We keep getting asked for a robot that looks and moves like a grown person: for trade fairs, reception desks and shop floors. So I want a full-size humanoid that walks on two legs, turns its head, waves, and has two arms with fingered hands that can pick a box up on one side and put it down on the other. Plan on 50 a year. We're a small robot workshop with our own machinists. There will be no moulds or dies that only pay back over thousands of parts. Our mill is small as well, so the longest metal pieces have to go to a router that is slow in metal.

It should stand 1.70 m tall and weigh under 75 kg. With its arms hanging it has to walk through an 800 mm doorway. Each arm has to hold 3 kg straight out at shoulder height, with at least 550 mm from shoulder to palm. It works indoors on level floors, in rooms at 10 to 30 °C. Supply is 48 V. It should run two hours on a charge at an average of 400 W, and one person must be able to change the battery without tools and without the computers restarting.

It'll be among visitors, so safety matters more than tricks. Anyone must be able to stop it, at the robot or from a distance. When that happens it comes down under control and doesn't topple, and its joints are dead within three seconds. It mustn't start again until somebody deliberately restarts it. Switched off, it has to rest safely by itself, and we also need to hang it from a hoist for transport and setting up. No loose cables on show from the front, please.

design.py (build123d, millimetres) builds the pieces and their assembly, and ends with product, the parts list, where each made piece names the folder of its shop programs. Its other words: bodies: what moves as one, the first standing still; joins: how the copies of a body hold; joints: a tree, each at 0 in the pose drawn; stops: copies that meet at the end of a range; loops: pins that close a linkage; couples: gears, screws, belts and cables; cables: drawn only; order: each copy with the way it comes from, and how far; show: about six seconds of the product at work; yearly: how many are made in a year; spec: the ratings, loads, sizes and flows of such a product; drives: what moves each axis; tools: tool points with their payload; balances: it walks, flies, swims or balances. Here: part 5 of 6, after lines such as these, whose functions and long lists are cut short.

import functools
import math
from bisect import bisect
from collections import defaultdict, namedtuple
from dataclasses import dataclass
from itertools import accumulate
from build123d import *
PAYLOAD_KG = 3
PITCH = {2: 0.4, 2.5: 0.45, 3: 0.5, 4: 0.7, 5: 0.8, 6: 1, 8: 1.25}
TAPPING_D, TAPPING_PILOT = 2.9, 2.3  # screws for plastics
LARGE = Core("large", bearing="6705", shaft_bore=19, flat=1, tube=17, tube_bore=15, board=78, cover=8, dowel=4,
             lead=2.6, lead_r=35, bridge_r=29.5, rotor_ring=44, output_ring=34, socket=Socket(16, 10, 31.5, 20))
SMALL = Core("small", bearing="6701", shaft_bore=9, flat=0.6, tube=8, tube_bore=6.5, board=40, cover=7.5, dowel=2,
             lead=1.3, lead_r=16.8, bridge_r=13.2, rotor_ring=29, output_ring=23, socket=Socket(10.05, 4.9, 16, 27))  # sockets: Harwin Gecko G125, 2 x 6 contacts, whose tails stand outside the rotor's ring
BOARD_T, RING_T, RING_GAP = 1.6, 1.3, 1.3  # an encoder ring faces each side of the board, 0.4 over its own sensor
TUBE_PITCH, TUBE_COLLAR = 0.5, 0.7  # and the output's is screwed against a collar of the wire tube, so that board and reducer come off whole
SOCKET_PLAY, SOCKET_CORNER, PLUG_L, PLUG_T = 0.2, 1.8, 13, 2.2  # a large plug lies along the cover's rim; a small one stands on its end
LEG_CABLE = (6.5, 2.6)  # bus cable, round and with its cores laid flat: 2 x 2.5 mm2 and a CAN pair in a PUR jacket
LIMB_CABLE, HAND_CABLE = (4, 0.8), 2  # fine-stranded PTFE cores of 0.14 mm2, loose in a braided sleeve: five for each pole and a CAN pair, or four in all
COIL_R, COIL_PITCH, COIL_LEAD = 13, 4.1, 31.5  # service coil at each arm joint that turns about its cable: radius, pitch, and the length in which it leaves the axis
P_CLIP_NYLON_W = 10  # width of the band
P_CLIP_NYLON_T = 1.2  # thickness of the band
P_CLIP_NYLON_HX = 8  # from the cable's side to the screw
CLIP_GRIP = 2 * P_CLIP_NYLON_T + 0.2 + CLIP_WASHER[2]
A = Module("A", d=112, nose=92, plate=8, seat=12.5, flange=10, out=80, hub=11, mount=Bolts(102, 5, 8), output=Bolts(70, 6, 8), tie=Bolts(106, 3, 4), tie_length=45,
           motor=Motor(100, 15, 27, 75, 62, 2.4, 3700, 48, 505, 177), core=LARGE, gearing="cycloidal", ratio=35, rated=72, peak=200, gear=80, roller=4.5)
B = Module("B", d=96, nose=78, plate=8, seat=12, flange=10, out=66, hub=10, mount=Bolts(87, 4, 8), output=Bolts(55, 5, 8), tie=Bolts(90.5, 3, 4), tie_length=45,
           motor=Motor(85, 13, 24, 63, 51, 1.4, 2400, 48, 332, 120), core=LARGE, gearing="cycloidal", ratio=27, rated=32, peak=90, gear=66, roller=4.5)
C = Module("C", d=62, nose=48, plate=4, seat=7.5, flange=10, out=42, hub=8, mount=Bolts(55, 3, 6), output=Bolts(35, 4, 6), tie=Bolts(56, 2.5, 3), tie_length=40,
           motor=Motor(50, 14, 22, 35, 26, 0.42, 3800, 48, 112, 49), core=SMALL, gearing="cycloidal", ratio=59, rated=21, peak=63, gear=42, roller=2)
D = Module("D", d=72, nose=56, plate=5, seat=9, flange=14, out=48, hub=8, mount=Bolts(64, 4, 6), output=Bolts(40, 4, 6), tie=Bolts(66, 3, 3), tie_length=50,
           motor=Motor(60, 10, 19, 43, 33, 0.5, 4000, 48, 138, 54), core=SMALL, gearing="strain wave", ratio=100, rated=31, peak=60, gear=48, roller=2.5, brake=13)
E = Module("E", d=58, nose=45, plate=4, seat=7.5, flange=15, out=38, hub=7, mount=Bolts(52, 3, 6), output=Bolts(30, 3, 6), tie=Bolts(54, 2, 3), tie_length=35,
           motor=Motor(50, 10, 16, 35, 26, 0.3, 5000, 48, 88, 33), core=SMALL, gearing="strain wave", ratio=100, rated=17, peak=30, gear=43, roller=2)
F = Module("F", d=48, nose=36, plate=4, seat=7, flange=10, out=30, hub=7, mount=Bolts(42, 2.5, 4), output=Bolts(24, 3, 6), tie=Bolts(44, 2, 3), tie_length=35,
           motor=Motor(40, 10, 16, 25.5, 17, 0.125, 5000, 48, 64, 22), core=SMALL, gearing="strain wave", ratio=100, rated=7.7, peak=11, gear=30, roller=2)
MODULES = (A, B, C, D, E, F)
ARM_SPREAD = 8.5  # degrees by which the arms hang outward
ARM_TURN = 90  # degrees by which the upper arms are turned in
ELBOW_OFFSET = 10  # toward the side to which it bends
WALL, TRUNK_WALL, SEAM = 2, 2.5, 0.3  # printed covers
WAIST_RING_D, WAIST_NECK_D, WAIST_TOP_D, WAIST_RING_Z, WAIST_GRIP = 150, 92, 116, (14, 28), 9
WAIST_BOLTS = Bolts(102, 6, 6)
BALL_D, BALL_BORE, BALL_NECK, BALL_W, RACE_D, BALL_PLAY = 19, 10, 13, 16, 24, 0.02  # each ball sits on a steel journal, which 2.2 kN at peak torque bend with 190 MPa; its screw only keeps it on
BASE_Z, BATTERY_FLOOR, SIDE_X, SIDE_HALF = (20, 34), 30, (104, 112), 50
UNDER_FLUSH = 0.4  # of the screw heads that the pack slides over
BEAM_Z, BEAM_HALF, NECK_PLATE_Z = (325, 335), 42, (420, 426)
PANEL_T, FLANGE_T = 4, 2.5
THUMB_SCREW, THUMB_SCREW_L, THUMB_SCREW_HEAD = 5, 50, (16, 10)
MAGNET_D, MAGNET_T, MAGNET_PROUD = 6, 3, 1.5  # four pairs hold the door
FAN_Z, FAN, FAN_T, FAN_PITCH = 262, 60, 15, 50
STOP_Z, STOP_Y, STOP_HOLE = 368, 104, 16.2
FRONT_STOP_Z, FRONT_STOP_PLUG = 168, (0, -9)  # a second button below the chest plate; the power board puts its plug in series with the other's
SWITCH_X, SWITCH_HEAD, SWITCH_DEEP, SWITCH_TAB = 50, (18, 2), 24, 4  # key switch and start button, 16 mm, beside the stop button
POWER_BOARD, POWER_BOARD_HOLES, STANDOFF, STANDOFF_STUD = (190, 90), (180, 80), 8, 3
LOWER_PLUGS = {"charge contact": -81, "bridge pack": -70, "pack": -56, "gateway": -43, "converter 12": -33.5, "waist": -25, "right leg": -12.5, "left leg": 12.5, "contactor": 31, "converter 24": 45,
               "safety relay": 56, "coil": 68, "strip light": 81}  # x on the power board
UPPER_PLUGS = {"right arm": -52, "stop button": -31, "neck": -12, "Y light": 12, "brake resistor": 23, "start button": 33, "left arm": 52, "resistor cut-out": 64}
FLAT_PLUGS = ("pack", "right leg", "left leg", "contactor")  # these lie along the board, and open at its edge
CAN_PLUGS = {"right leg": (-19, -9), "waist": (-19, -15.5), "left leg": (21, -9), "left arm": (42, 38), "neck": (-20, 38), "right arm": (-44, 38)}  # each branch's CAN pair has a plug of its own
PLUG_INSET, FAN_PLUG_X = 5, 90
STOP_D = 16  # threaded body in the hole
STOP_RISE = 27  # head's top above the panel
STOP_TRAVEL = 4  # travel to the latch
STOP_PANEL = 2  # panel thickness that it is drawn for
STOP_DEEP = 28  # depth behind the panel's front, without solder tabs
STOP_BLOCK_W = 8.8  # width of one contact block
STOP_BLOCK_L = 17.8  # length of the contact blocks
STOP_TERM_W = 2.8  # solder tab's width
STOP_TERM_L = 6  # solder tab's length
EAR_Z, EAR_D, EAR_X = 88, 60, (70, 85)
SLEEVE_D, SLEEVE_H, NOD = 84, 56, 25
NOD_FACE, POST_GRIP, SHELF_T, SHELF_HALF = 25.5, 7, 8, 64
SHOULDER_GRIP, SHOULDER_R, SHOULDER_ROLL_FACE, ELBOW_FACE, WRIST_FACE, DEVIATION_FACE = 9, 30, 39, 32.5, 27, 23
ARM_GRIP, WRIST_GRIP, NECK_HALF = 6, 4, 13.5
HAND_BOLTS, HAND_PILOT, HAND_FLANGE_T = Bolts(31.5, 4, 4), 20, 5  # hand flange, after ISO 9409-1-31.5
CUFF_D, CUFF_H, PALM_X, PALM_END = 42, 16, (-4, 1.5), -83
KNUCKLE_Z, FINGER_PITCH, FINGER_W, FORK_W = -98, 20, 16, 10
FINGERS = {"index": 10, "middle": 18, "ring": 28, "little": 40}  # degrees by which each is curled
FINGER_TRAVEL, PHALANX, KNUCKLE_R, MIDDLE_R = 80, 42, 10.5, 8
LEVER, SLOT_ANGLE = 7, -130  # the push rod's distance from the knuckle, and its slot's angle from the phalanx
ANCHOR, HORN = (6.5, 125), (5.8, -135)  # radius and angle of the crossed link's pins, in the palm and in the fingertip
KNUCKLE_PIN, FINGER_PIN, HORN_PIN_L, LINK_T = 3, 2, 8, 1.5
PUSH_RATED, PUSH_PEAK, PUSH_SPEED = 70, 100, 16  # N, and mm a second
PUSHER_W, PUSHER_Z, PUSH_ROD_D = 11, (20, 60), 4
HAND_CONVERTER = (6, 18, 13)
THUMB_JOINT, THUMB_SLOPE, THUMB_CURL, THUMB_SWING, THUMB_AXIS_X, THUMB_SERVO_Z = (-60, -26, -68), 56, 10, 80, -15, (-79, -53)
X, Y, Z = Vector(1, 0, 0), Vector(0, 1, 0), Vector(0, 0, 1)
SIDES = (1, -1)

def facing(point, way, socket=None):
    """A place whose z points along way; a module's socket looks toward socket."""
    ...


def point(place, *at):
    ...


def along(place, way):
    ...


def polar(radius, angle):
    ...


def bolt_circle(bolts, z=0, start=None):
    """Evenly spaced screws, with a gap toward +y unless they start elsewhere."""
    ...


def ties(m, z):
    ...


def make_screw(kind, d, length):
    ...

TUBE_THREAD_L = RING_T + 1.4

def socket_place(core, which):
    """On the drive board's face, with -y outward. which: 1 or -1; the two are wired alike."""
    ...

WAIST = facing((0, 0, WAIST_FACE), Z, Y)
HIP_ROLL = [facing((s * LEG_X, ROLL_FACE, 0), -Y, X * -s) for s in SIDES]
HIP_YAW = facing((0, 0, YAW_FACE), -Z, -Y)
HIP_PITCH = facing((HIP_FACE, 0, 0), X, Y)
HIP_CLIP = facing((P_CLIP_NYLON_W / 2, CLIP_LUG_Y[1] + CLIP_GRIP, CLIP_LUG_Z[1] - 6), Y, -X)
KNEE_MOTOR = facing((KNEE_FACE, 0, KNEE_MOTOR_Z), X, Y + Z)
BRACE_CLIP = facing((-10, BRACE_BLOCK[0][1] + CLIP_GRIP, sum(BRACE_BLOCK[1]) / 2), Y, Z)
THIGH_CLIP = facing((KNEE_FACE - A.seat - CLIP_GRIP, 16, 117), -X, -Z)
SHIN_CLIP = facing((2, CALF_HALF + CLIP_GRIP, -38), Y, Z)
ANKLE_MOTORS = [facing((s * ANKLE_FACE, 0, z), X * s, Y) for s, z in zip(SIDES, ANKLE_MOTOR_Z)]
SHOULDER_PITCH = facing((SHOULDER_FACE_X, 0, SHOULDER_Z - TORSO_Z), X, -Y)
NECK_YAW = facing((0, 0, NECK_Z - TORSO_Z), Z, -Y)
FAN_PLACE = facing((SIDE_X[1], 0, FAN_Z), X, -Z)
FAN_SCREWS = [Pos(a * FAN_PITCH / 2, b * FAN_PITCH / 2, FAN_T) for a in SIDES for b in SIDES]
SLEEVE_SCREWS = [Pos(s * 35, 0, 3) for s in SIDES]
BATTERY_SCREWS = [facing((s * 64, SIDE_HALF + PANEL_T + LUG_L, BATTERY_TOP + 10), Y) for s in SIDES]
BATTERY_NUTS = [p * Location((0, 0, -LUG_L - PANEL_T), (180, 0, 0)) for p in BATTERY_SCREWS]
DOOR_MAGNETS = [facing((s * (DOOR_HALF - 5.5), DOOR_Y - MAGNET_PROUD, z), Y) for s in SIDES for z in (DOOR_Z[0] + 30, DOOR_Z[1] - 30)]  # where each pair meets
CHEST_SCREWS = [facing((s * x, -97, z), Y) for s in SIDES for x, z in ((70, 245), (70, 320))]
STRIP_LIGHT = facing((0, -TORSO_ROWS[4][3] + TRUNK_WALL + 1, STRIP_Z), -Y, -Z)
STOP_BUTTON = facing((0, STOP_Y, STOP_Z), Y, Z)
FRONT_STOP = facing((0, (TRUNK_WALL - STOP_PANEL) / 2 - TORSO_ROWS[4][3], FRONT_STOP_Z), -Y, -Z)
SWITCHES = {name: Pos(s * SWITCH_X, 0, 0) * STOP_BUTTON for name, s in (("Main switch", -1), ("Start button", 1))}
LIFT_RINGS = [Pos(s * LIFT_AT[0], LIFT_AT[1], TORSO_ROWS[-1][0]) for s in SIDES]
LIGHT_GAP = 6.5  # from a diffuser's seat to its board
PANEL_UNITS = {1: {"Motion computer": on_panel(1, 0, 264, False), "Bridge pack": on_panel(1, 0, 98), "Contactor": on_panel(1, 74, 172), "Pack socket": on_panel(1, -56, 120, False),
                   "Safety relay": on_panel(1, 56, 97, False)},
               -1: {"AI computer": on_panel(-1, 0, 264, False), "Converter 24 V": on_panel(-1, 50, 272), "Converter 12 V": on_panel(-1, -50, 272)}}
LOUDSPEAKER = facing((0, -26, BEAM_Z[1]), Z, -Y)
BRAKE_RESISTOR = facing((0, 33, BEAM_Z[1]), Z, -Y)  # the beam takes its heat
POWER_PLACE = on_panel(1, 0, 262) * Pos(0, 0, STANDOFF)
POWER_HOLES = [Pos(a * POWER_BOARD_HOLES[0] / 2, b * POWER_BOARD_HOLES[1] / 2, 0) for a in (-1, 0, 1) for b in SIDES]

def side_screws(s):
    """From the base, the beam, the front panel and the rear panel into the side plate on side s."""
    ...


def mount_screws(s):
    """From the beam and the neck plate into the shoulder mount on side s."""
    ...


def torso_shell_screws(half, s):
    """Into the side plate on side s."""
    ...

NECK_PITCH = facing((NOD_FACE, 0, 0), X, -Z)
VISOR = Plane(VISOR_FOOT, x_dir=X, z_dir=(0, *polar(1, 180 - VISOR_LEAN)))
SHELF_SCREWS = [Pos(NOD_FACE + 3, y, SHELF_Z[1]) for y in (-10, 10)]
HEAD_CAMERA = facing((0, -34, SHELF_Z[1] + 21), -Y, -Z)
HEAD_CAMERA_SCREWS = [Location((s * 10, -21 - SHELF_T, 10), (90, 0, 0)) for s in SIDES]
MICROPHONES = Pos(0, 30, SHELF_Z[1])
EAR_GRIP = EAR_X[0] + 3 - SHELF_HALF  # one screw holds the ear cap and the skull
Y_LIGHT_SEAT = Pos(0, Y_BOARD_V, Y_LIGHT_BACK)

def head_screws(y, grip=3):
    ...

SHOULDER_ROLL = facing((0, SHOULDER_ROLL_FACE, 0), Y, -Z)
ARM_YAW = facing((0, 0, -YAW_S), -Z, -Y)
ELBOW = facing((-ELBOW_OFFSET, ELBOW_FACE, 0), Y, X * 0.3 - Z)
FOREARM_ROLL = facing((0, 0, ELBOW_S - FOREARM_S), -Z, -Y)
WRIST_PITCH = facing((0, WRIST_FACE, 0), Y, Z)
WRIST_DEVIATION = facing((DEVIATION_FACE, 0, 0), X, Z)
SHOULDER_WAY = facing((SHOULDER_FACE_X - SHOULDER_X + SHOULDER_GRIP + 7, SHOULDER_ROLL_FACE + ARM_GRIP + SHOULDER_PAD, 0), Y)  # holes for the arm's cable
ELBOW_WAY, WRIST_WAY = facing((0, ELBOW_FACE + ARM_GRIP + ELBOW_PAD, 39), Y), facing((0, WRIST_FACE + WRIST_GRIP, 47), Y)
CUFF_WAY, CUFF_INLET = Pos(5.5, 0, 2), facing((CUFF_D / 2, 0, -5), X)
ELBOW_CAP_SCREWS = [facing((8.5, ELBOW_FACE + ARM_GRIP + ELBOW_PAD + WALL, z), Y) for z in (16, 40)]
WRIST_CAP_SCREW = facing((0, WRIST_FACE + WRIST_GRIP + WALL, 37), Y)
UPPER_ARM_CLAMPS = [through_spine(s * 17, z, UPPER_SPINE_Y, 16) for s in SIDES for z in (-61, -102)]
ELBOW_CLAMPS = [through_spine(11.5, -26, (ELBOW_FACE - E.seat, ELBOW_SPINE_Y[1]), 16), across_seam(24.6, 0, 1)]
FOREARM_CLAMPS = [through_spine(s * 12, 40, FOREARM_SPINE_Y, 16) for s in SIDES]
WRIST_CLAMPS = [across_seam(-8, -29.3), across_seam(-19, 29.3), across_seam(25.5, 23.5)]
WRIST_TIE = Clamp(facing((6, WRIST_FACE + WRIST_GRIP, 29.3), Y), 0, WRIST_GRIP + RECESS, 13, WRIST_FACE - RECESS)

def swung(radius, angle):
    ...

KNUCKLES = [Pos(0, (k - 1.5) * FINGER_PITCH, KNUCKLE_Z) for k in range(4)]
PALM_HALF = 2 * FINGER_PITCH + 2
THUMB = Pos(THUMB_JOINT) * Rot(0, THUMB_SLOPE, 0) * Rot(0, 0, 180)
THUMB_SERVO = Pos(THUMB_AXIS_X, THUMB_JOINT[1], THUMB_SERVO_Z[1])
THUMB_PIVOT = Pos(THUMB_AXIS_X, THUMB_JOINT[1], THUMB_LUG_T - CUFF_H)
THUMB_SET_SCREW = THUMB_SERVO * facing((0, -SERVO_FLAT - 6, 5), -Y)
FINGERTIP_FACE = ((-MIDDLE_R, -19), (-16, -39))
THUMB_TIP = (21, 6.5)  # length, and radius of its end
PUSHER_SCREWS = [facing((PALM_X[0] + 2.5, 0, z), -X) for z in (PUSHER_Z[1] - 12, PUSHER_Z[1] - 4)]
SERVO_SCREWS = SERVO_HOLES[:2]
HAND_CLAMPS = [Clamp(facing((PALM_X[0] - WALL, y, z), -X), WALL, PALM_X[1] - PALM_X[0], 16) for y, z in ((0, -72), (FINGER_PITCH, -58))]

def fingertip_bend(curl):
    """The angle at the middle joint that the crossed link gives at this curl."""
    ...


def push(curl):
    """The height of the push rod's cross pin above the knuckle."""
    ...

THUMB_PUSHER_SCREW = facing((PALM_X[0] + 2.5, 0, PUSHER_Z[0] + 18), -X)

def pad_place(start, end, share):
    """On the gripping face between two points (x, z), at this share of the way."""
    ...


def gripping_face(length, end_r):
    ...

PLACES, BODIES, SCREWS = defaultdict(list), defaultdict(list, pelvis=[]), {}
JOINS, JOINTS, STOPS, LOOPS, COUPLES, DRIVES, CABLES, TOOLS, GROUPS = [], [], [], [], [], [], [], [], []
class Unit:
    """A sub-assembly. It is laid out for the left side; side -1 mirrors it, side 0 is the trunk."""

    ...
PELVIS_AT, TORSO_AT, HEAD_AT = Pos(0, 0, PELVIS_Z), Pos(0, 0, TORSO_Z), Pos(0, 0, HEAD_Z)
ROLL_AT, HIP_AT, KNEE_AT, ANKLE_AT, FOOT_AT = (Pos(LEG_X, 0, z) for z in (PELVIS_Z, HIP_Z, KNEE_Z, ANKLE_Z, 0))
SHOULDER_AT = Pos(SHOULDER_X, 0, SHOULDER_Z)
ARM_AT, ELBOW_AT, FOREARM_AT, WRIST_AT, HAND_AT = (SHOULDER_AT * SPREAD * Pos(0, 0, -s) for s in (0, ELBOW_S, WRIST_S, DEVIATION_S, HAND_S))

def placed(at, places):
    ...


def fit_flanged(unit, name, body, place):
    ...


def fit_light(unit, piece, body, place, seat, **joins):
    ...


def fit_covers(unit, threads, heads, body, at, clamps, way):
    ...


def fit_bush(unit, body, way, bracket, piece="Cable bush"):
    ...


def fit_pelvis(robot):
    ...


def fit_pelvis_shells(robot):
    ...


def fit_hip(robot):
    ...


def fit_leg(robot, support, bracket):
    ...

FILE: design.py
def fit_torso(robot):
    at, frame, yoke = TORSO_AT, Unit("torso frame"), Unit("neck plate")
    frame.put("Torso base", "torso", at)
    for s in SIDES:
        frame.put("Torso side", "torso", at * Rot(0, 0, 90 - 90 * s), Z * 20)
        frame.screws("Countersunk", 4, "torso", placed(at, side_screws(s)[0]), 14)
        frame.hand(s).put("Fan", "torso", at * FAN_PLACE * (Location() if s > 0 else Location((0, 0, FAN_T), (180, 0, 0))), Z * s * 20)
        frame.hand(s).put("Fan duct", "torso", at * FAN_PLACE, Z * 20)
        frame.hand(s).screws("Button", 4, "torso", placed(at * FAN_PLACE * Pos(0, 0, FLANGE_T), FAN_SCREWS), FAN_T + FLANGE_T, 7.5)
    robot.put("Waist ring", "torso", PELVIS_AT * WAIST, Z * 30)
    robot.bolt_output(B, "torso", PELVIS_AT * WAIST, WAIST_GRIP)
    robot.take(frame, Z * 30)
    robot.screws("Countersunk", WAIST_BOLTS.thread, "torso", placed(at, bolt_circle(WAIST_BOLTS, BATTERY_FLOOR - UNDER_FLUSH)), 10)
    beam = Unit("shoulder beam")
    beam.put("Shoulder beam", "torso", at)
    fit_flanged(beam, "Loudspeaker", "torso", at * LOUDSPEAKER)
    fit_flanged(beam, "Brake resistor", "torso", at * BRAKE_RESISTOR)
    for s in SIDES:
        beam.put("Shoulder mount", "torso", at * Rot(0, 0, 90 - 90 * s), Z * 20)
        beam.screws("Cap", 5, "torso", placed(at, mount_screws(s)[0]), 10)
    robot.take(beam, Z * 30)
    robot.screws("Cap", 4, "torso", [at * p for s in SIDES for p in side_screws(s)[1]], 10)
    for s in SIDES:
        robot.hand(s).joint("shoulder pitch", "torso", "shoulder", point(at * SHOULDER_PITCH), -X, [-160, 160])
        robot.hand(s).module(D, "shoulder pitch", at * SHOULDER_PITCH, "torso", "shoulder", X * -20, Z * 100)
    yoke.put("Neck plate", "torso", at)
    yoke.joint("neck yaw", "torso", "neck", point(at * NECK_YAW), Z, [-70, 70])
    yoke.module(F, "neck yaw", at * NECK_YAW, "torso", "neck")
    robot.take(yoke, Z * 60)
    robot.screws("Countersunk", 4, "torso", [at * p for s in SIDES for p in mount_screws(s)[1]], 6)
    for half, name in zip(SIDES, ("Front panel", "Rear panel")):
        panel = Unit(name.lower())
        sheet = panel.put(name, "torso", at)
        for place in BATTERY_NUTS * (half < 0):
            panel.put("Clinch nut", "torso", at * place, Z * 10, press=sheet)
        for unit, place in PANEL_UNITS[half].items():
            fit_flanged(panel, unit, "torso", at * place)
        if half > 0:
            panel.step([panel.copy("Standoff", "torso", p) for p in placed(at * POWER_PLACE, POWER_HOLES)], Y * -10)
            panel.put("Power board", "torso", at * POWER_PLACE, Z * 40)
            panel.screws("Button", 3, "torso", placed(at * POWER_PLACE * Pos(0, 0, BOARD_T), POWER_HOLES), BOARD_T, 5)
        robot.take(panel, Y * -half * 60)
        robot.screws("Button", 4, "torso", [at * p for s in SIDES for p in side_screws(s)[2 + (half < 0)]], PANEL_T)
    robot.put("Neck sleeve", "torso", at * Pos(0, 0, NECK_PLATE_Z[1]), Z * 20)
    robot.screws("Button", 3, "torso", placed(at * Pos(0, 0, NECK_PLATE_Z[1]), SLEEVE_SCREWS), 3)


def fit_stop(unit, name, place):
    button = unit.step([unit.copy("Stop body", "torso", place), unit.copy("Stop head", name, place)], along(place, Z * 40))
    unit.joint(name, "torso", name, point(place, 0, 0, STOP_RISE), along(place, -Z), [0, STOP_TRAVEL], "slide", holds_by=button)
    unit.put("Stop nut", "torso", place, Z * -30)
    unit.put("Stop contacts", "torso", place, Z * -30)


def fit_torso_shells(robot):
    at, front, back = TORSO_AT, Unit("torso front"), Unit("torso back")
    fit_light(front, "Strip light", "torso", at * STRIP_LIGHT, Location(), glue=front.put("Torso front shell", "torso", at))
    front.put("Chest plate", "torso", at, Y * -120)
    front.screws("Tapping", TAPPING_D, "torso", placed(at, CHEST_SCREWS), length=16)
    fit_stop(front, "front stop button", at * FRONT_STOP)
    shell = back.put("Torso back shell", "torso", at)
    magnets = [back.put("Door magnet", "torso", place * Pos(0, 0, -MAGNET_T), Z * 10, glue=shell) for place in placed(at, DOOR_MAGNETS)]
    fit_stop(back, "stop button", at * STOP_BUTTON)
    for name, place in SWITCHES.items():
        back.put(name, "torso", at * place, Z * 40)
        back.put("Switch nut", "torso", at * place, Z * -40)
    robot.take(front, Y * -130)
    robot.take(back, Y * 130)
    for s in SIDES:
        robot.screws("Button", 4, "torso", [at * p for half in SIDES for p in torso_shell_screws(half, s)], 3)
    for place in LIFT_RINGS:
        robot.put("Lifting ring", "torso", at * place, Z * 20)
    return magnets


def fit_battery(robot, magnets):
    robot.put("Battery pack", "torso", TORSO_AT, Y * 150)
    for place in placed(TORSO_AT, BATTERY_SCREWS):
        robot.put("Thumb screw", "torso", place, Z * (THUMB_SCREW_L + 2))
    door = Unit("door with magnets")
    leaf = door.put("Battery door", "torso", TORSO_AT)
    for place, mate in zip(placed(TORSO_AT, DOOR_MAGNETS), magnets):
        door.put("Door magnet", "torso", place, Z * -10, glue=leaf, magnet=mate)
    robot.take(door, Y * 20)


def fit_head(robot):
    at, frame, face = HEAD_AT, Unit("head frame"), Unit("face")
    robot.put("Neck bush", "neck", TORSO_AT * NECK_YAW, Z * 10, glue=robot.put("Neck bracket", "neck", at, Z * 70))
    robot.bolt_output(F, "neck", TORSO_AT * NECK_YAW, WRIST_GRIP)
    robot.joint("neck pitch", "neck", "head", at.position, X, [-NOD, NOD])
    robot.module(F, "neck pitch", at * NECK_PITCH, "neck", "head", last=True)
    frame.put("Head shelf", "head", at)
    frame.put("Head post", "head", at, Z * -20)
    frame.screws("Cap", 4, "head", placed(at, SHELF_SCREWS), SHELF_T)
    frame.put("Head camera", "head", at * HEAD_CAMERA, Y * 20)
    frame.screws("Button", 3, "head", placed(at * HEAD_CAMERA, HEAD_CAMERA_SCREWS), SHELF_T, 5)
    fit_flanged(frame, "Microphone array", "head", at * MICROPHONES)
    robot.take(frame, X * 10, Z * 60)
    robot.bolt_output(F, "head", at * NECK_PITCH, POST_GRIP)
    robot.put("Skull", "head", at, Y * 170)
    chin = robot.put("Chin", "head", at, Y * -120)
    for s, chin_screw, ear_screw in zip(SIDES, head_screws(-16), head_screws(0, EAR_GRIP)):
        robot.screws("Button", 3, "head", [at * chin_screw], 3)
        robot.put("Ear cap", "head", at * facing((s * EAR_X[0], 0, EAR_Z), X * s), Z * 20)
        robot.screws("Button", 3, "head", [at * ear_screw], EAR_GRIP)
    visor = face.put("Visor", "head", at * VISOR.location)
    fit_light(face, "Y light", "head", at * VISOR.location, Y_LIGHT_SEAT, glue=visor)
    robot.take(face, VISOR.z_dir * 60)
    JOINS.append([visor, chin, "glue"])


def fit_pusher(hand, name, carrier, knuckle, curl, screws, move):
    """A screw actuator, whose rod's cross pin runs in the slot of the phalanx."""
    pin, rod = knuckle * Pos(LEVER, 0, push(curl)), name + " push rod"
    parts = hand.step([hand.copy("Finger actuator", carrier, knuckle), hand.copy("Push rod", rod, pin)], along(knuckle, move))
    hand.screws("Cap", 2, carrier, placed(knuckle, screws), 3, 3.5)
    hand.joint(rod, carrier, rod, point(knuckle, LEVER, 0, PUSHER_Z[0] + 2), along(knuckle, -Z), [push(curl) - push(0), push(curl) - push(FINGER_TRAVEL)], "slide", holds_by=parts)
    hand.loop(name, rod, pin.position, along(knuckle, Y), type="slot", along=hand.xyz(along(knuckle, swung(1, SLOT_ANGLE + curl))))
    DRIVES.append({"joint": hand.named(name), "by": parts, "rated": PUSH_RATED * LEVER / 1000, "peak": PUSH_PEAK * LEVER / 1000, "speed": round(PUSH_SPEED * FINGER_TRAVEL / (push(0) - push(FINGER_TRAVEL))), "brake": True})


def pin_across(at, length):
    return at * facing((0, -length / 2, 0), Y)


def whole_hand(side):
    at, hand = HAND_AT, Unit("whole hand", side)
    palm = hand.put("*palm", "hand", at)
    fit_bush(hand, "hand", at * CUFF_INLET, palm, "Cuff bush")
    hand.put("Hand converter", "hand", at * Pos(PALM_X[1] + HAND_CONVERTER[0] / 2, 14, -30.5), X * 20, glue=palm)  # the palm takes its heat
    for (name, curl), knuckle in zip(FINGERS.items(), placed(at, KNUCKLES)):
        finger, first = Unit(name + " finger", side), knuckle * Rot(0, curl, 0)
        second = first * Pos(0, 0, -PHALANX) * Rot(0, fingertip_bend(curl), 0)
        anchor, horn = point(knuckle, swung(*ANCHOR)), second * Pos(swung(*HORN))
        tip = finger.put("Fingertip", name + " tip", second)
        finger.put("Finger link", name + " link", facing(anchor, anchor - horn.position, -Y), Z * 20)
        finger.put("Dowel pin 2x8", name + " tip", pin_across(horn, HORN_PIN_L), Z * 15, press=tip)
        phalanx = finger.put("Phalanx", name, first, Z * 45 - X * 8)
        finger.put("Dowel pin 2x16", name, pin_across(second, FINGER_W), Z * 20, press=phalanx)
        finger.put("Finger pad", name, first * pad_place(*gripping_face(PHALANX, MIDDLE_R), 0.52), Z * 5, glue=phalanx)
        finger.put("Finger pad", name + " tip", second * pad_place(*FINGERTIP_FACE, 0.42), Z * 5, glue=tip)
        hand.take(finger, along(at, Z * -40))
        hand.joint(name, "hand", name, knuckle.position, Y, [-curl, FINGER_TRAVEL - curl], **({"after": {hand.named("thumb swing"): THUMB_SWING}} if name == "index" else {}))
        hand.joint(name + " tip", name, name + " tip", second.position, Y)
        hand.joint(name + " link", "hand", name + " link", anchor, Y)
        hand.loop(name + " link", name + " tip", horn.position, Y)
    hand.put("Knuckle shaft", "hand", pin_across(at * Pos(0, 0, KNUCKLE_Z), 2 * PALM_HALF), Z * 90, glue=palm)
    hand.put("Anchor shaft", "hand", pin_across(at * Pos(Z * KNUCKLE_Z + swung(*ANCHOR)), 2 * PALM_HALF), Z * 90, glue=palm)
    for (name, curl), knuckle in zip(FINGERS.items(), placed(at, KNUCKLES)):
        fit_pusher(hand, name, "hand", knuckle, curl, PUSHER_SCREWS, swung(25, SLOT_ANGLE + curl))
    hand.joint("thumb swing", "hand", "thumb base", point(at * THUMB_SERVO), along(at, Z), [0, THUMB_SWING])
    thumb = Unit("whole thumb", side)
    base, tip = thumb.put("*thumb base", "thumb base", at * THUMB), at * THUMB * Rot(0, THUMB_CURL, 0)
    thumb.joint("thumb", "thumb base", "thumb", point(at * THUMB), -Y, [-THUMB_CURL, FINGER_TRAVEL - THUMB_CURL])
    fit_pusher(thumb, "thumb", "thumb base", at * THUMB, THUMB_CURL, [THUMB_PUSHER_SCREW], X * 25)
    thumb.put("Finger pad", "thumb", tip * pad_place(*gripping_face(*THUMB_TIP), 0.66), Z * 5, glue=thumb.put("Thumb tip", "thumb", tip, swung(-30, SLOT_ANGLE)))
    thumb.put("Dowel pin 3x16", "thumb base", pin_across(at * THUMB, FINGER_W), Z * 20, press=base)
    servo = thumb.step([thumb.copy("Thumb servo", "hand", at * THUMB_SERVO), thumb.copy("Thumb servo shaft", "thumb base", at * THUMB_SERVO)], along(at, Z * -12))
    thumb.put("Set screw M3x6", "thumb base", at * THUMB_SET_SCREW, Z * 10)
    DRIVES.append({"joint": hand.named("thumb swing"), "by": servo, "rated": 0.4, "peak": 0.8, "speed": 180, "brake": False})
    hand.take(thumb, along(at, X * -30))
    hand.put("Dowel pin 3x16", "hand", at * THUMB_PIVOT * Pos(0, 0, -FINGER_W), Z * 20, press=palm)
    hand.screws("Cap", 2, "hand", placed(at * THUMB_SERVO, SERVO_SCREWS), PALM_X[1] - PALM_X[0], 3.5)
    hand.put("Hand bracket", "hand", WRIST_AT, Z * 20)
    hand.screws("Countersunk", HAND_BOLTS.thread, "hand", placed(at, bolt_circle(HAND_BOLTS, HAND_FLANGE_T)), HAND_FLANGE_T, 7.5)
    fit_covers(hand, "*hand back", "*palm pad", "hand", at, HAND_CLAMPS, X)
    TOOLS.append({"on": palm, "at": hand.xyz(point(at, -30, 0, -85)), "payload_kg": PAYLOAD_KG})
    return hand


def fit_arm(robot):
    side, up = robot.side, along(ARM_AT, Z)
    robot.joint("shoulder roll", "shoulder", "upper arm", ARM_AT.position, -Y, [-10 - ARM_SPREAD, 140 - ARM_SPREAD])  # inward of plumb the arm meets the trunk, which the controller avoids
    robot.joint("arm yaw", "upper arm", "elbow bracket", point(ARM_AT * ARM_YAW), up, [ARM_TURN - 150, ARM_TURN + 150])
    robot.joint("elbow", "elbow bracket", "elbow", point(ELBOW_AT, -ELBOW_OFFSET, 0, 0), Y, [0, 130])
    robot.joint("forearm roll", "elbow", "forearm", point(ELBOW_AT * FOREARM_ROLL), up, [-150, 150])
    robot.joint("wrist pitch", "forearm", "wrist", FOREARM_AT.position, Y, [-50, 50])
    robot.joint("wrist deviation", "wrist", "hand", WRIST_AT.position, along(ARM_AT, -X), [-45, 45])
    fit_bush(robot, "shoulder", SHOULDER_AT * SHOULDER_WAY, robot.put("*shoulder bracket", "shoulder", SHOULDER_AT, X * 30))
    robot.bolt_output(D, "shoulder", TORSO_AT * SHOULDER_PITCH, SHOULDER_GRIP)

    upper = Unit("upper arm link", side)
    upper.put("Upper arm frame", "upper arm", ARM_AT)
    upper.module(E, "arm yaw", ARM_AT * ARM_YAW, "upper arm", "elbow bracket", up * (E.seat + SMALL.dowel + 0.5), Y * -70)
    upper.module(D, "shoulder roll", ARM_AT * SHOULDER_ROLL, "upper arm", "shoulder")
    fit_covers(upper, "*front upper arm cover", "*rear upper arm cover", "upper arm", ARM_AT, UPPER_ARM_CLAMPS, -Y)
    fit_bush(upper, "elbow bracket", ELBOW_AT * ELBOW_WAY, upper.put("*elbow bracket", "elbow bracket", ELBOW_AT, Z * -20))
    upper.bolt_output(E, "elbow bracket", ARM_AT * ARM_YAW, WRIST_GRIP + 1)
    robot.take(upper, Y * -10, X * 100)
    robot.bolt_output(D, "shoulder", ARM_AT * SHOULDER_ROLL, ARM_GRIP)

    lower = Unit("forearm link", side)
    lower.put("*elbow frame", "elbow", ELBOW_AT)
    lower.module(F, "forearm roll", ELBOW_AT * FOREARM_ROLL, "elbow", "forearm")
    lower.module(E, "elbow", ELBOW_AT * ELBOW, "elbow", "elbow bracket")
    fit_covers(lower, "*front elbow cover", "*rear elbow cover", "elbow", ELBOW_AT, ELBOW_CLAMPS, -Y)
    lower.put("Forearm frame", "forearm", FOREARM_AT, Z * -20)
    lower.bolt_output(F, "forearm", ELBOW_AT * FOREARM_ROLL, WRIST_GRIP + 1)
    lower.module(F, "wrist pitch", FOREARM_AT * WRIST_PITCH, "forearm", "wrist")
    fit_covers(lower, "Front forearm cover", "Rear forearm cover", "forearm", FOREARM_AT, FOREARM_CLAMPS, -Y)
    fit_bush(lower, "wrist", WRIST_AT * WRIST_WAY, lower.put("*wrist bracket", "wrist", WRIST_AT, Y * 60))
    lower.bolt_output(F, "wrist", FOREARM_AT * WRIST_PITCH, WRIST_GRIP)
    lower.module(F, "wrist deviation", WRIST_AT * WRIST_DEVIATION, "wrist", "hand")
    lower.take(whole_hand(side), along(ARM_AT, X * 70))
    lower.bolt_output(F, "hand", WRIST_AT * WRIST_DEVIATION, WRIST_GRIP)
    robot.take(lower, Y * -100)
    robot.bolt_output(E, "elbow bracket", ELBOW_AT * ELBOW, ARM_GRIP)
    fit_covers(robot, "*front wrist cover", "*rear wrist cover", "wrist", WRIST_AT, [*WRIST_CLAMPS, WRIST_TIE], -Y)
    robot.put("*elbow cable cap", "elbow bracket", ELBOW_AT, Y * 30)
    robot.screws("Button", 3, "elbow bracket", placed(ELBOW_AT, ELBOW_CAP_SCREWS), WALL)
    robot.put("Wrist cable cap", "wrist", WRIST_AT, Y * 25)
    robot.screws("Button", 3, "wrist", [WRIST_AT * WRIST_CAP_SCREW], WALL, 4)


ROBOT = Unit("robot")
fit_pelvis(ROBOT)
HIPS = [fit_hip(ROBOT.hand(s)) for s in SIDES]
fit_pelvis_shells(ROBOT)
for s, hip in zip(SIDES, HIPS):
    fit_leg(ROBOT.hand(s), *hip)
fit_torso(ROBOT)
SHELL_MAGNETS = fit_torso_shells(ROBOT)
for s in SIDES:
    fit_arm(ROBOT.hand(s))
fit_head(ROBOT)
fit_battery(ROBOT, SHELL_MAGNETS)


# ---- Cables. A bus cable runs from a plug on one module to a plug on the next, through the wire tube of the joint between them; its crimped contacts go into their housings once it is threaded.
# Behind a cover its cores lie flat and are taped down. A free loop takes the hip's pitch, and a service coil each of the arm's three long turns, with over 500 mm for 160 degrees.


def via(body, at, *stops):
    """stops: x, y, z and the cable's direction there, in the frame at."""
    return [(body, point(at, *stop[:3]), along(at, stop[3])) for stop in stops]


def backward(stops):
    return [(body, at, -way) for body, at, way in stops[::-1]]


def plug(body, place, m, which, way=-Y):
    """Where a cable leaves a module's plug: outward, or with way = Z from the plug's back. The cores of a small one rise from its back, and bend over."""
    at, back, bend = place * m.board * socket_place(m.core, which), m.core.cover - BOARD_T + PLUG_T - 0.5, 3 * LIMB_CABLE[1]
    if m.core is LARGE:
        return via(body, at, (0, -14, 4.7, way))
    return via(body, at, (0, 0, back, Z), *[(0, way.Y * bend, back + bend, way)] * (way is not Z))


def tube(body, place, m):
    """From behind the drive board toward the output."""
    return via(body, place, (0, 0, m.board_top - 2 * BOARD_T, Z), (0, 0, -m.hub - 2, Z))


def tail(body, place, m, which, off=0):
    """From a plug over the cover and its bush into the wire tube: flat on a small module, in an arch on a large one."""
    r, at = m.core.socket.r - off, place * m.board * socket_place(m.core, which)
    top = (0, r / 2 - 7, 21.5, Y) if m.core is LARGE else (0, m.core.socket.r - 5.4, m.core.cover - BOARD_T + PLUG_T / 2, Y - Z * 0.3)
    return plug(body, place, m, which, Z if m.core is LARGE else Y) + via(body, at, top, (0, r, BOARD_T, -Z))


def coil(body, place, turns):
    """A service coil along z, which starts on the axis; the joint's turn only winds and unwinds it."""
    climb = Z * COIL_PITCH / (2 * math.pi * COIL_R)
    wound = [(*polar(COIL_R, 90 * k), COIL_LEAD + k * COIL_PITCH / 4, Vector(*polar(1, 90 * (k + 1))) + climb) for k in range(round(4 * turns) + 1)]
    return via(body, place, (0, 0, 0, Z), (-1, -6.3, 12, X * 0.2 - Y * 1.4 + Z), (7.3, -12, 24, X * 0.8 + Y * 0.3 + Z), *wound)


def coiled_tail(body, place, m, which, turns):
    """From a plug round the outside of a service coil to its far end, and through it into the wire tube."""
    back, r, far = place * m.board * Pos(0, 0, m.core.cover), COIL_R + LIMB_CABLE[0] + 0.5, COIL_LEAD + turns * COIL_PITCH
    return plug(body, place, m, which, Z) + backward(coil(body, back, turns) + via(body, back, (-r, -2, far - 11, -Y - Z), (-13, -10, 21, X * 0.3 - Y * 0.2 - Z)))


def clipped(body, place, way=1, d=LIMB_CABLE[0]):
    return via(body, place, *[(-d / 2 - P_CLIP_NYLON_HX, -way * s * (P_CLIP_NYLON_W / 2 + 1), d / 2 + P_CLIP_NYLON_T - CLIP_GRIP, Y * way) for s in SIDES])


def terminal(name, aside=0, rise=26):
    """A plug on the lower or upper edge of the power board. From an upright one the cable rises, and bends over toward that edge."""
    x, up = (UPPER_PLUGS[name], 1) if name in UPPER_PLUGS else (LOWER_PLUGS[name], -1)
    y = up * (POWER_BOARD[1] / 2 - PLUG_INSET - aside)
    stops = [(x, y, BOARD_T + 4.2, Y * up)] if name in FLAT_PLUGS else [(x, y, BOARD_T + 3.5, Z), (x, y, rise - 13, Z), (x, y + 13 * up, rise, Y * up)]
    return via("torso", TORSO_AT * POWER_PLACE, *stops)


def can_pair(name):
    """A branch's jacket ends at its power plug; from there the pair runs over the fuses to its own plug."""
    on_board, (x, y), edge = functools.partial(via, "torso", TORSO_AT * POWER_PLACE), CAN_PLUGS[name], -POWER_BOARD[1] / 2
    start = on_board((LOWER_PLUGS[name], edge, BOARD_T + 7, Z - Y)) if name in FLAT_PLUGS else terminal(name)[:2]
    over = on_board((LOWER_PLUGS[name], edge + 17, 28, Y)) if name in LOWER_PLUGS else []
    return start + over + on_board((x, y, 13, -Z), (x, y, BOARD_T + 3.5, -Z))


def down_waist(x, y):
    """Down in front of the pack, and through the waist module."""
    return via("torso", TORSO_AT, (2 * x, y - 37, 140, -Z), (2 * x, y - 37, 42, -Z), (x, y, -32, -Z)) + via("pelvis", PELVIS_AT, (x, y, 4, -Z))


def wire_leg(leg):
    (thick, flat), (thin, ribbon), hip, thigh = LEG_CABLE, LIMB_CABLE, functools.partial(via, "hip drum", HIP_AT), functools.partial(via, "thigh", KNEE_AT)
    roll, yaw, pitch, knee = ("pelvis", PELVIS_AT * HIP_ROLL[0], A), ("hip", ROLL_AT * HIP_YAW, B), ("hip drum", HIP_AT * HIP_PITCH, A), ("thigh", KNEE_AT * KNEE_MOTOR, A)
    upper, lower = (("shin", KNEE_AT * place, C) for place in ANKLE_MOTORS)
    leg.cable(thick, *terminal("left leg"), *via("torso", TORSO_AT, (12.5, -68, 205, -Z)), *down_waist(3.3, 0), *via("pelvis", PELVIS_AT, (7, 30, -22, Y), (10, 90, -26, Y), (46, 125, -25, X + Z * 0.36)), *backward(plug(*roll, -1)))
    leg.cable(thick, *tail(*roll, 1), *via("hip", ROLL_AT, (0, 72, -2, -Y), (1, 58, 3.5, Z * 0.85 - Y), (4, 44, 16, Z * 0.8 - Y + X * 0.2), (13, -14, 34, -Y)), *backward(plug(*yaw, 1, Z)))
    leg.cable(thick, *tail(*yaw, -1), *hip((0, -3.5, 79, -Z), (0, 13, 58.2, Y - Z * 0.3), (-4.5, 42, 45, Y - Z * 0.5), (0, 66, 37, Y - Z * 0.15), (-18, 87, 31, -X - Z * 0.25), (-34, 66, 24, -Y - Z * 0.35 + X * 0.1)), *backward(plug(*pitch, -1)))
    loop = hip((32, 89, -24, Y - Z * 0.2)) + thigh((4, 128, 338, -X - Z * 0.15), (-23, 100, 333, -Y - Z * 0.1), (-22.5, 68, 329, -Y - Z * 0.2), (-21.3, 49.5, 307, -Z))  # long enough to wrap the drum in a full squat
    jacket_end = thigh((-29, 54, 250, Y * 0.3 - Z - X * 0.6))
    leg.cable(thick, *plug(*pitch, 1), *clipped("hip drum", HIP_AT * HIP_CLIP, d=thick), *loop, *clipped("thigh", KNEE_AT * BRACE_CLIP, d=thick), *jacket_end)
    leg.cable(flat, *jacket_end, *thigh((-42, 58, 232, -Z - X * 0.5), (-46, 53, 218, -Y - Z * 0.5)), *backward(plug(*knee, 1)))
    leg.cable(flat, *plug(*knee, -1), *thigh((-46, 24, 245, Z + Y * 0.3), (-30, 18, 259, X - Y * 0.7), (-5, 9, 259, X)))  # to the ankles' own fuse
    leg.cable(thin, *thigh((-5, 20, 259, -X), (-20, 37, 256, Y), (-22, 61, 215, -Z), (-16, 59, 170, X * 0.3 - Y * 0.1 - Z)), *clipped("thigh", KNEE_AT * THIGH_CLIP, -1),
              *clipped("shin", KNEE_AT * SHIN_CLIP), *(sleeve_end := via("shin", KNEE_AT, (-22, 44, -61, -X))))
    leg.cable(ribbon, *sleeve_end, *via("shin", KNEE_AT, (-42.6, 26, -58, -Y)), *backward(plug(*upper, -1)))
    leg.cable(ribbon, *plug(*upper, 1), *via("shin", KNEE_AT, (-40, 28, -82, Y + X * 0.5 - Z * 0.45), (-14, 40, -98, X - Z * 0.6), (11, 40.5, -112, X - Z * 0.4), (16.5, 31, -115, -Y), (17, 15, -116, -Y + X * 0.3), (26, 7, -117, X),
                                         (36, 7, -117.5, X - Z * 0.2), (42.5, 14, -127, Y - Z), (42.6, 20.5, -136, -Z)), *backward(plug(*lower, 1)))

def wire_arm(arm):
    d, flat = LIMB_CABLE
    pitch, roll, yaw, elbow = ("torso", TORSO_AT * SHOULDER_PITCH, D), ("upper arm", ARM_AT * SHOULDER_ROLL, D), ("upper arm", ARM_AT * ARM_YAW, E), ("elbow", ELBOW_AT * ELBOW, E)
    twist, wrist, deviation = ("elbow", ELBOW_AT * FOREARM_ROLL, F), ("forearm", FOREARM_AT * WRIST_PITCH, F), ("wrist", WRIST_AT * WRIST_DEVIATION, F)
    for module, which in ((roll, 1), (elbow, 1), (twist, 1), (wrist, -1), (deviation, 1)):
        arm.cable(flat, *tail(*module, which))
    arm.cable(d, *terminal("left arm"), *via("torso", TORSO_AT, (54, -68, 372, Z + Y * 0.8), (58, -30, 387, Y)), *backward(plug(*pitch, 1, Z)))
    arm.cable(d, *coiled_tail(*pitch, -1, 4.25), *tube(*pitch), *via("shoulder", SHOULDER_AT, (-67.5, -1, 0, X), (-54, 11.5, 0, Y), (-51, 37, 0, Y), (-51, 50, 0, Y), (-26, 71, 0, X), (0, 46, 0, -Y)), *backward(tube(*roll)))
    arm.cable(flat, *plug(*roll, -1), *via("upper arm", ARM_AT, (-12, -35, -34, -Z), (0, -30, -60, -Z), (0, -27, -94, -Z)), *backward(plug(*yaw, 1)))
    arm.cable(d, *coiled_tail(*yaw, -1, 4.25), *tube(*yaw), *via("elbow bracket", ELBOW_AT, (0, 0, 51, -Z), (0, 12, 39, Y), (0, 46, 39, Y), (-5, 62, 20, -Z - X * 0.25), (-10, 42, 0, -Y)), *backward(tube(*elbow)))
    arm.cable(flat, *plug(*elbow, -1), *via("elbow", ELBOW_AT, (-11, -25, -25.5, X * 0.3 - Z)), *backward(plug(*twist, -1)))
    sleeve_end = via("forearm", FOREARM_AT, (-4, -17, 35, -Z - Y * 0.2))
    arm.cable(d, *tube(*twist), *coil("forearm", twist[1] * Pos(0, 0, WRIST_GRIP), 5.5), *sleeve_end)
    arm.cable(flat, *sleeve_end, *backward(plug(*wrist, 1)))
    drum = via("wrist", WRIST_AT, (-8, -1, 33, -Z - Y * 0.3))
    arm.cable(d, *tube(*wrist), *via("wrist", WRIST_AT, (0, 30, 84, Y), (0, 47, 66, -Z), (0, 31, 47, -Y), (0, 23, 47, -Y), (-5, 8, 44, -Y - X * 0.5 - Z * 0.5)), *drum)
    arm.cable(flat, *drum, *via("wrist", WRIST_AT, (-10, -10, 25, -Y - Z * 0.4 - X * 0.3), (-21, -17, 19.5, Y * 0.3 - X)), *backward(plug(*deviation, -1)))
    tops = [(LEVER, knuckle.position.Y, KNUCKLE_Z + PUSHER_Z[1]) for knuckle in KNUCKLES]
    groove, (inlet, _, level), drop = DEVIATION_FACE + WRIST_GRIP - HAND_CABLE / 2, CUFF_INLET.position, CUFF_WAY.position.X
    arm.cable(HAND_CABLE, *tube(*deviation), *via("hand", WRIST_AT, (groove - 6, 0, 0, X), (groove, 0, -6, -Z)),
              *via("hand", HAND_AT, (groove, 0, 1, -Z), (inlet - 1, 0, level, -X), (drop + 5, 0, level, -X), (drop - 1, 0, level - 6, -Z), (drop, 0, -CUFF_H, -Z), (5, 6, -27, Y - Z)))  # it crosses the joint on its axis
    for y in (8.5, 10.5):
        arm.cable(1, *via("hand", HAND_AT, (7, y, -30, X), (11.5, y, tops[2][2], -Z)))  # 12 V from the hand's converter
    for (x, a, z), (_, b, _) in zip(tops, tops[1:]):
        arm.cable(1.5, *via("hand", HAND_AT, (x + 3, a + 3, z, Z), (x + 3, (a + b) / 2, z + 7, Y), (x + 3, b - 3, z, -Z)))
    x, y, z = tops[1]
    through_palm = lambda dy: via("hand", HAND_AT, (x, y + dy, z, Z), (x - 7, y + dy, z + 8, -X))
    arm.cable(1.5, *through_palm(5), *via("hand", HAND_AT, (-7, -6, -38, -Z), (-7.5, -10, -56, -Z), (-7.5, -18, -64, -Y)))
    arm.cable(1.5, *through_palm(3), *via("hand", HAND_AT, (-9, -12, -28, -Y - X), (-17, -15.5, -24, Z * 0.5 - X)), *via("thumb base", HAND_AT, (-27, -20, -21, -Y - X * 0.3), (-23, -26, -28, -Z + X * 0.7)))


def wire_trunk(trunk):
    inside, low, head = (functools.partial(via, *frame) for frame in (("torso", TORSO_AT), ("pelvis", PELVIS_AT), ("head", HEAD_AT)))
    yaw, nod = ("torso", TORSO_AT * NECK_YAW, F), ("neck", HEAD_AT * NECK_PITCH, F)
    window = lambda name, x: [*terminal(name), *inside(((x + LOWER_PLUGS[name]) / 2, -75, 196, Y + X * (x - LOWER_PLUGS[name]) / 16), (x, -52, 196, Y))]
    up_neck = lambda x, y: inside((4 * x, 16 + 2 * y, 316, Z), (x, y, 372, Z), (x, y, 420, Z)) + via("neck", HEAD_AT, (x, y, -74, Z))
    behind = lambda x: via("neck", HEAD_AT, (x, 30, -22, Z + Y * 0.3)) + head((x, 28, 24, Z - Y * 0.4))
    for name in CAN_PLUGS:
        trunk.cable(1.5, *can_pair(name))
    trunk.cable(8, *terminal("pack"), *inside((-56, -68, 205, -Z), (-56, -37, 140, -Z), (-56, -37, 132, -Z)))  # to the socket that the pack slides into
    trunk.cable(4, *terminal("bridge pack"), *inside((-64, -80, 148, -Z)))
    trunk.cable(8, *terminal("contactor"), *inside((31, -68, 196, -Z), (56, -70, 170, X)))
    trunk.cable(3, *terminal("coil"), *inside((68, -86, 192, -Z)))  # and its mirror contact
    trunk.cable(4, *window("safety relay", 37), *inside((37, -38, 182, -Z), (37, -38, 142, -Z)))
    trunk.cable(4, *terminal("brake resistor"), *inside((23, -62, 369, Y + Z * 0.4), (21, -12, 369, Y), (16, 25, 358, Y)))
    trunk.cable(2.5, *terminal("resistor cut-out"), *inside((60, -50, 346, Y - X * 0.3), (40, 25, 345, Y)))
    trunk.cable(2.5, *terminal("charge contact"), *inside((-72, -88, 185, X * 0.3 - Z), (-62, -86, 148, -Z)))
    trunk.cable(2.5, *inside((-47, -29, 132, Z), (-51, -27, 212, Z)))  # the pack's data line, from its socket to the motion computer
    trunk.cable(2.5, *inside((-36, -62, 148, Z), (-36, -52, 176, Z - Y * 0.5), (-36, -44, 212, Z)))  # and the bridge pack's
    trunk.cable(4, *terminal("converter 24"), *inside((33, -86, 193, -X), (21, -70, 192, Y), (24, -26, 196, Y), (24, 45, 199, Y), (30, 72, 235, Z)))
    trunk.cable(4, *window("converter 12", -30), *inside((-21, 45, 199, Y), (-30, 72, 235, Z)))
    trunk.cable(4, *inside((19, 70, 235, -Z), (10, 46, 198, -Y), (10, 30, 212, Z)))  # 24 V to the AI computer
    trunk.cable(4, *inside((-19, 70, 235, -Z), (-10, 46, 198, -Y), (-10, -10, 197, -Y), (-10, -25, 212, Z)))  # 12 V to the motion computer
    trunk.cable(4, *window("gateway", -43), *inside((-43, -34, 212, Z)))  # its CAN channels, the radio stop's contacts and the safety relay's warning
    trunk.cable(3, *inside((46, -25, 212, -Z), (46, 0, 195, Y), (46, 25, 212, Z)))  # between the computers
    trunk.cable(LIMB_CABLE[0], *window("waist", -22), *inside((-15, -31, 175, X * 0.5 - Z)), *down_waist(0, 5.3), *low((8, 24, -12, Y + X * 0.4)), *backward(plug("pelvis", PELVIS_AT * WAIST, B, 1, Z)))
    trunk.cable(3, *inside((-3.4, -42, 212, -Z)), *down_waist(-1.7, -5.3), *low((-1, -18, -10, -Y), (0, -48, -11, -Y)))  # pelvis camera
    trunk.cable(2.5, *inside((3.4, -42, 212, -Z)), *down_waist(1.7, -5.3), *low((0, -34, -32, -Y), (0, -48, -32, -Y)))  # inertial unit
    for k, (a, b) in enumerate((a, b) for a in SIDES for b in SIDES):
        tab = (a * STOP_BLOCK_W / 2, STOP_Y - STOP_DEEP - STOP_TERM_L, STOP_Z + b * (STOP_BLOCK_L / 2 - 0.8 * STOP_TERM_W), Y)
        trunk.cable(1.2, *terminal("stop button", 2.5 * k, 20 + 1.5 * k), *inside((a - 24, -50, 369 + b, Y + Z * 0.2), (a - 20, 0, 373 + b, Y), (a - 14, 38, 375 + b, Y + X * 0.3), tab))
    for a, b in ((a, b) for a in SIDES for b in SIDES):  # front stop button: over the fuses, and down behind its contacts
        x, y = FRONT_STOP_PLUG[0] + a * (2.5 + 1.25 * b), FRONT_STOP_PLUG[1]
        tab_x, tab_y, tab_z = point(FRONT_STOP, a * STOP_BLOCK_W / 2, b * (STOP_BLOCK_L / 2 - 0.8 * STOP_TERM_W), -STOP_DEEP - STOP_TERM_L)
        trunk.cable(1.2, *via("torso", TORSO_AT * POWER_PLACE, (x, y, BOARD_T + 3.5, Z), (x, y, 13, Z), (x, y - 19, 28, -Y)), *inside((x, tab_y + 8, tab_z + 8, -Z), (tab_x, tab_y, tab_z, -Y)))
    tab_y = STOP_Y - SWITCH_DEEP - STOP_TERM_L
    for core, end in zip(SIDES, ([(-80, -56, 176, -Y - Z * 0.5), (-56, -80, 148, -Z)], [(-84, -37, 170, -Z), (-66, -37, 132, -Z)])):
        x = 2 * core - 83
        trunk.cable(2.5, *inside((core * SWITCH_TAB - SWITCH_X, tab_y, STOP_Z, -Y), (x + 24, 42, 360, -Y - Z * 0.4 - X * 0.2), (x + 18, 14, 340, -Z - Y * 0.4), (x, -4, 290, -Z), (x, -35, 200, -Z - Y * 0.3), *end))  # main switch: two cores to each pack's on/off input
    for core in SIDES:
        aside, rise = 1.25 + 1.25 * core, 21 + core
        trunk.cable(1.2, *terminal("start button", aside, rise), *inside((core + 42, -45, 352, Y + X * 0.3), (core + 56, 34, 353, Y), (SWITCH_X + core * SWITCH_TAB, tab_y, STOP_Z, Y)))
        trunk.cable(0.8, *terminal("Y light", aside, rise), *inside((10 + core / 2, -74, 321, Y), (core / 2 - 4, -6, 321, Y), (core / 2 - 4, 4 + core / 2, 334, Z)), *up_neck(-2.2, 0.5 + core / 2)[1:],
                    *behind(-5 - core / 2), *head((-5 - core / 2, -20, 52, -Y), (-5 - core / 2, -71, 58, -Y)))
        trunk.cable(1, *terminal("strip light", aside, rise), *inside((70, -95, 197 - core, -X - Z * 0.4), (30 + core, -94, 150, -Z)), *via("torso", TORSO_AT * STRIP_LIGHT, (6, 17 - core / 2, -LIGHT_GAP - BOARD_T - 1, -X)))
        trunk.cable(1.5, *inside((50 + 2 * core, 14, 316, Z), (50 + 2 * core, 14, 336, Z), (28, -22, 354 + 2 * core, -X)))  # loudspeaker
        z = FAN_Z + 1.25 * core
        for s in SIDES:
            trunk.hand(s).cable(1.5, *inside((FAN_PLUG_X, -67, z, -Y), (105, -80, z, X), (121, -60, z, Y), (121, -FAN / 2, z, Y)))  # fan
    trunk.cable(2.5, *terminal("neck"), *inside((-12, -62, 367, Y + Z * 0.3), (-8, -21, 368.5, Y)), *backward(plug(*yaw, 1, Z)))
    trunk.cable(LIMB_CABLE[1], *(neck := tail(*yaw, -1, 1.6)))
    trunk.cable(2.5, neck[-1], *inside((0.8, -1.8, 420, Z)), *via("neck", HEAD_AT, (0.8, -1.8, -74, Z), (-35, -8, -22, Z)), *backward(plug(*nod, 1, Z)))
    trunk.cable(2.5, *up_neck(0, 1.8), *behind(0), *head((0, -4, 88, Z - Y * 0.4), (0, -34, 113, -Y)))  # head camera; its 5 x 3 mm plug passes the wire tube
    trunk.cable(1.5, *up_neck(2.3, 0.4), *behind(5), *head((8, 8, 86, Z), (8, 18, 97, Y)))  # microphones, with the same plug


wire_trunk(ROBOT)
for s in SIDES:
    wire_leg(ROBOT.hand(s))
    wire_arm(ROBOT.hand(s))



ARM_AXES = ("shoulder pitch", "shoulder roll", "arm yaw", "elbow", "forearm roll", "wrist pitch", "wrist deviation")
LEG_AXES = ("hip pitch", "knee", "ankle pitch", "hip roll", "hip yaw", "ankle roll")


def pose(side, axes, *angles):
    return {f"{side} {axis}": angle for axis, angle in zip(axes, [*angles, *[0] * len(axes)])}


def arms(*angles):
    return {**pose("left", ARM_AXES, *angles), **pose("right", ARM_AXES, *angles)}


def grip(curl, swing=THUMB_SWING):
    """curl: None leaves the fingers as they hang."""
    return {f"{side} {name}": angle for side in ("left", "right") for name, angle in [*((n, 0 if curl is None else curl - rest) for n, rest in {**FINGERS, "thumb": THUMB_CURL}.items()), ("thumb swing", swing)]}


def stride(lifted, standing, turn):
    return {**pose(lifted, LEG_AXES, 48, 78, -20, 6, turn, 6), **pose(standing, LEG_AXES), **pose(lifted, ARM_AXES, -22, 8, ARM_TURN, 25), **pose(standing, ARM_AXES, 25, 8, ARM_TURN, 55)}


SHOW = [
    {"move": {**arms(0, 8, ARM_TURN), "neck yaw": 25}, "seconds": 0.6},
    {"move": {**stride("left", "right", 12), "waist": 8, "neck yaw": -8}, "seconds": 0.7},
    {"move": {**stride("right", "left", 12), **grip(None), "waist": -8, "neck yaw": 8}, "seconds": 0.8},
    {"move": {**pose("right", LEG_AXES), **arms(30, 6, ARM_TURN, 45, -90, -15), **grip(0), "waist": 35, "neck yaw": 15, "neck pitch": 20}, "seconds": 1},
    {"move": {**arms(30, -6, ARM_TURN, 45, -90), **grip(45)}, "seconds": 0.6},
    {"move": {**arms(40, -6, ARM_TURN, 70, -90, 0, -25), "waist": -35, "neck yaw": -20, "neck pitch": 5}, "seconds": 1.3},
    {"move": {**arms(40, 8, ARM_TURN, 70, -90, -15), **grip(0)}, "seconds": 0.6},
    {"move": {**pose("left", ARM_AXES, 0, 8, ARM_TURN), **pose("right", ARM_AXES, 15, 65, 2 * ARM_TURN, 105, -90), "waist": 0, "neck yaw": 0, "neck pitch": -5}, "seconds": 0.9},
    {"move": {"right elbow": 65, "right wrist deviation": -20}, "seconds": 0.4},
    {"move": {"right elbow": 105, "right wrist deviation": 15}, "seconds": 0.4},
    {"move": {**arms(0, 8, ARM_TURN), **grip(None, 0), "neck pitch": 0}, "seconds": 0.9},
    {"move": arms(), "seconds": 0.6},
]


# ---- What each piece is


def made(material, finish, *names):
    return {name: {"folder": name.lower().replace(" ", "_"), "material": material, "finish": finish} for n in names for name in ([f"Left {n[1:]}", f"Right {n[1:]}"] if n[0] == "*" else [n])}


def bought(name, material, finish, grams, threads=()):
    return {"bought": name, "material": material, "finish": finish, "grams": grams, **({"threads": threads} if threads else {})}


def female(places, d, depth, pitch=None):
    return [{"male": False, "d": d, "pitch": pitch or PITCH[d], "from": list(p.position), "to": list(point(p, 0, 0, -depth))} for p in places]


def male(*thread):
    return [{**entry, "male": True} for entry in female(*thread)]


AL7075, AL6061, AL5052, STAINLESS, ALLOY_STEEL = "aluminium 7075-T6", "aluminium 6061-T6", "aluminium 5052-H32", "stainless steel 303", "alloy steel 42CrMo4"
WHITE, BLACK, ANODISED, SILVER, BARE = "#e9e9e9 paint", "#262626 paint", "black anodised", "anodised aluminium", "aluminium"
ROD_BEARING = f"high-angle spherical plain bearing {BALL_BORE} x {RACE_D} x {BALL_W}, 25 degrees"
GECKO = "Harwin Gecko G125, 2 x 6 contacts of 2 A at 1.25 mm, five to each power pole: 60 V 10 A"
PACK_MANAGER = "protection, thermistor, SMBus data line for charge, current, heat and alarms, on/off input that warns 5 s ahead"
FINGER_ACTUATOR = "micro linear servo actuator 12 V, 100 N, stroke 12, self-locking lead screw, built-in driver"
STOP_UNIT = "emergency stop button 16 mm, 30 mm head, twist release, 2 NC"
PANEL_THREAD = [{"male": True, "d": STOP_D, "pitch": 1, "from": [0, 0, -9.5], "to": [0, 0, -0.5]}]
PANEL_NUT_THREAD = [{"male": False, "d": STOP_D, "pitch": 1, "from": [0, 0, -5.9], "to": [0, 0, -STOP_PANEL]}]
SWING_SERVO = "micro gear servo 12 V, 0.8 N m, 4 mm shaft with a flat, built-in driver"
REDUCER_GRAMS = {"A": (470, 600, 16), "B": (360, 350, 18), "C": (135, 105, 7), "D": (265, 115, 125), "E": (155, 70, 80), "F": (90, 38, 25)}  # ring, output, input


def module_pieces(m):
    motor = f"frameless torque motor {m.motor.d} x {m.motor.stack}, bore {m.motor.bore}, {m.motor.torque} N m, {m.motor.volts} V"
    reducer = f"{m.gearing} reducer unit {m.d}, {m.ratio} to 1, {m.peak} N m peak, hollow, with sealed crossed roller bearing, full set of {m.roller} mm rollers"
    ring_threads = female(bolt_circle(m.mount, -m.seat), m.mount.thread, m.flange) + female([p * Rot(180, 0, 0) for p in ties(m, m.gear_end)], m.tie.thread, m.flange - 1)
    output_threads = female(bolt_circle(m.output), m.output.thread, m.hub) + male([Pos(0, 0, m.board_top - BOARD_T - RING_GAP)], m.core.tube, TUBE_THREAD_L, TUBE_PITCH)
    ring, output, gear = REDUCER_GRAMS[m.name]
    return {
        **made(AL7075, ANODISED, f"Housing {m.name}", f"End shield {m.name}", f"Module cover {m.name}"),
        **made(AL7075, BARE, f"Rotor shaft {m.name}"),
        f"Stator {m.name}": bought(motor, "laminated silicon steel, copper", "copper", m.motor.stator_grams),
        f"Rotor {m.name}": bought(motor, "steel ring with neodymium magnets", "nickel", m.motor.rotor_grams),
        f"Reducer ring {m.name}": bought(reducer, "bearing steel", "blackened steel", ring, ring_threads),
        f"Reducer output {m.name}": bought(reducer, "bearing steel", "ground steel", output, output_threads),
        f"Reducer input {m.name}": bought(reducer, "bearing steel", "bright steel", gear),
    }


def bearing_pieces(size, name, grams):
    return {f"Bearing {size} {ring} ring": bought(name, "bearing steel", "ground steel", round(share * grams, 1)) for ring, share in (("inner", 0.3), ("outer", 0.7))}


def copies(name, piece):
    return [place * piece for place in PLACES[name]]


def screw_copies(kind, d, length):
    return copies(f"{kind} screw {'M' * (kind != 'Tapping')}{d}x{length}", make_screw(kind, d, length))


PIECES = {
    **{name: entry for m in MODULES for name, entry in module_pieces(m).items()},
    **bearing_pieces("6701", "ball bearing 6701-ZZ, 12 x 18 x 4", 3),
    **bearing_pieces("6705", "ball bearing 6705-ZZ, 25 x 32 x 4", 7),
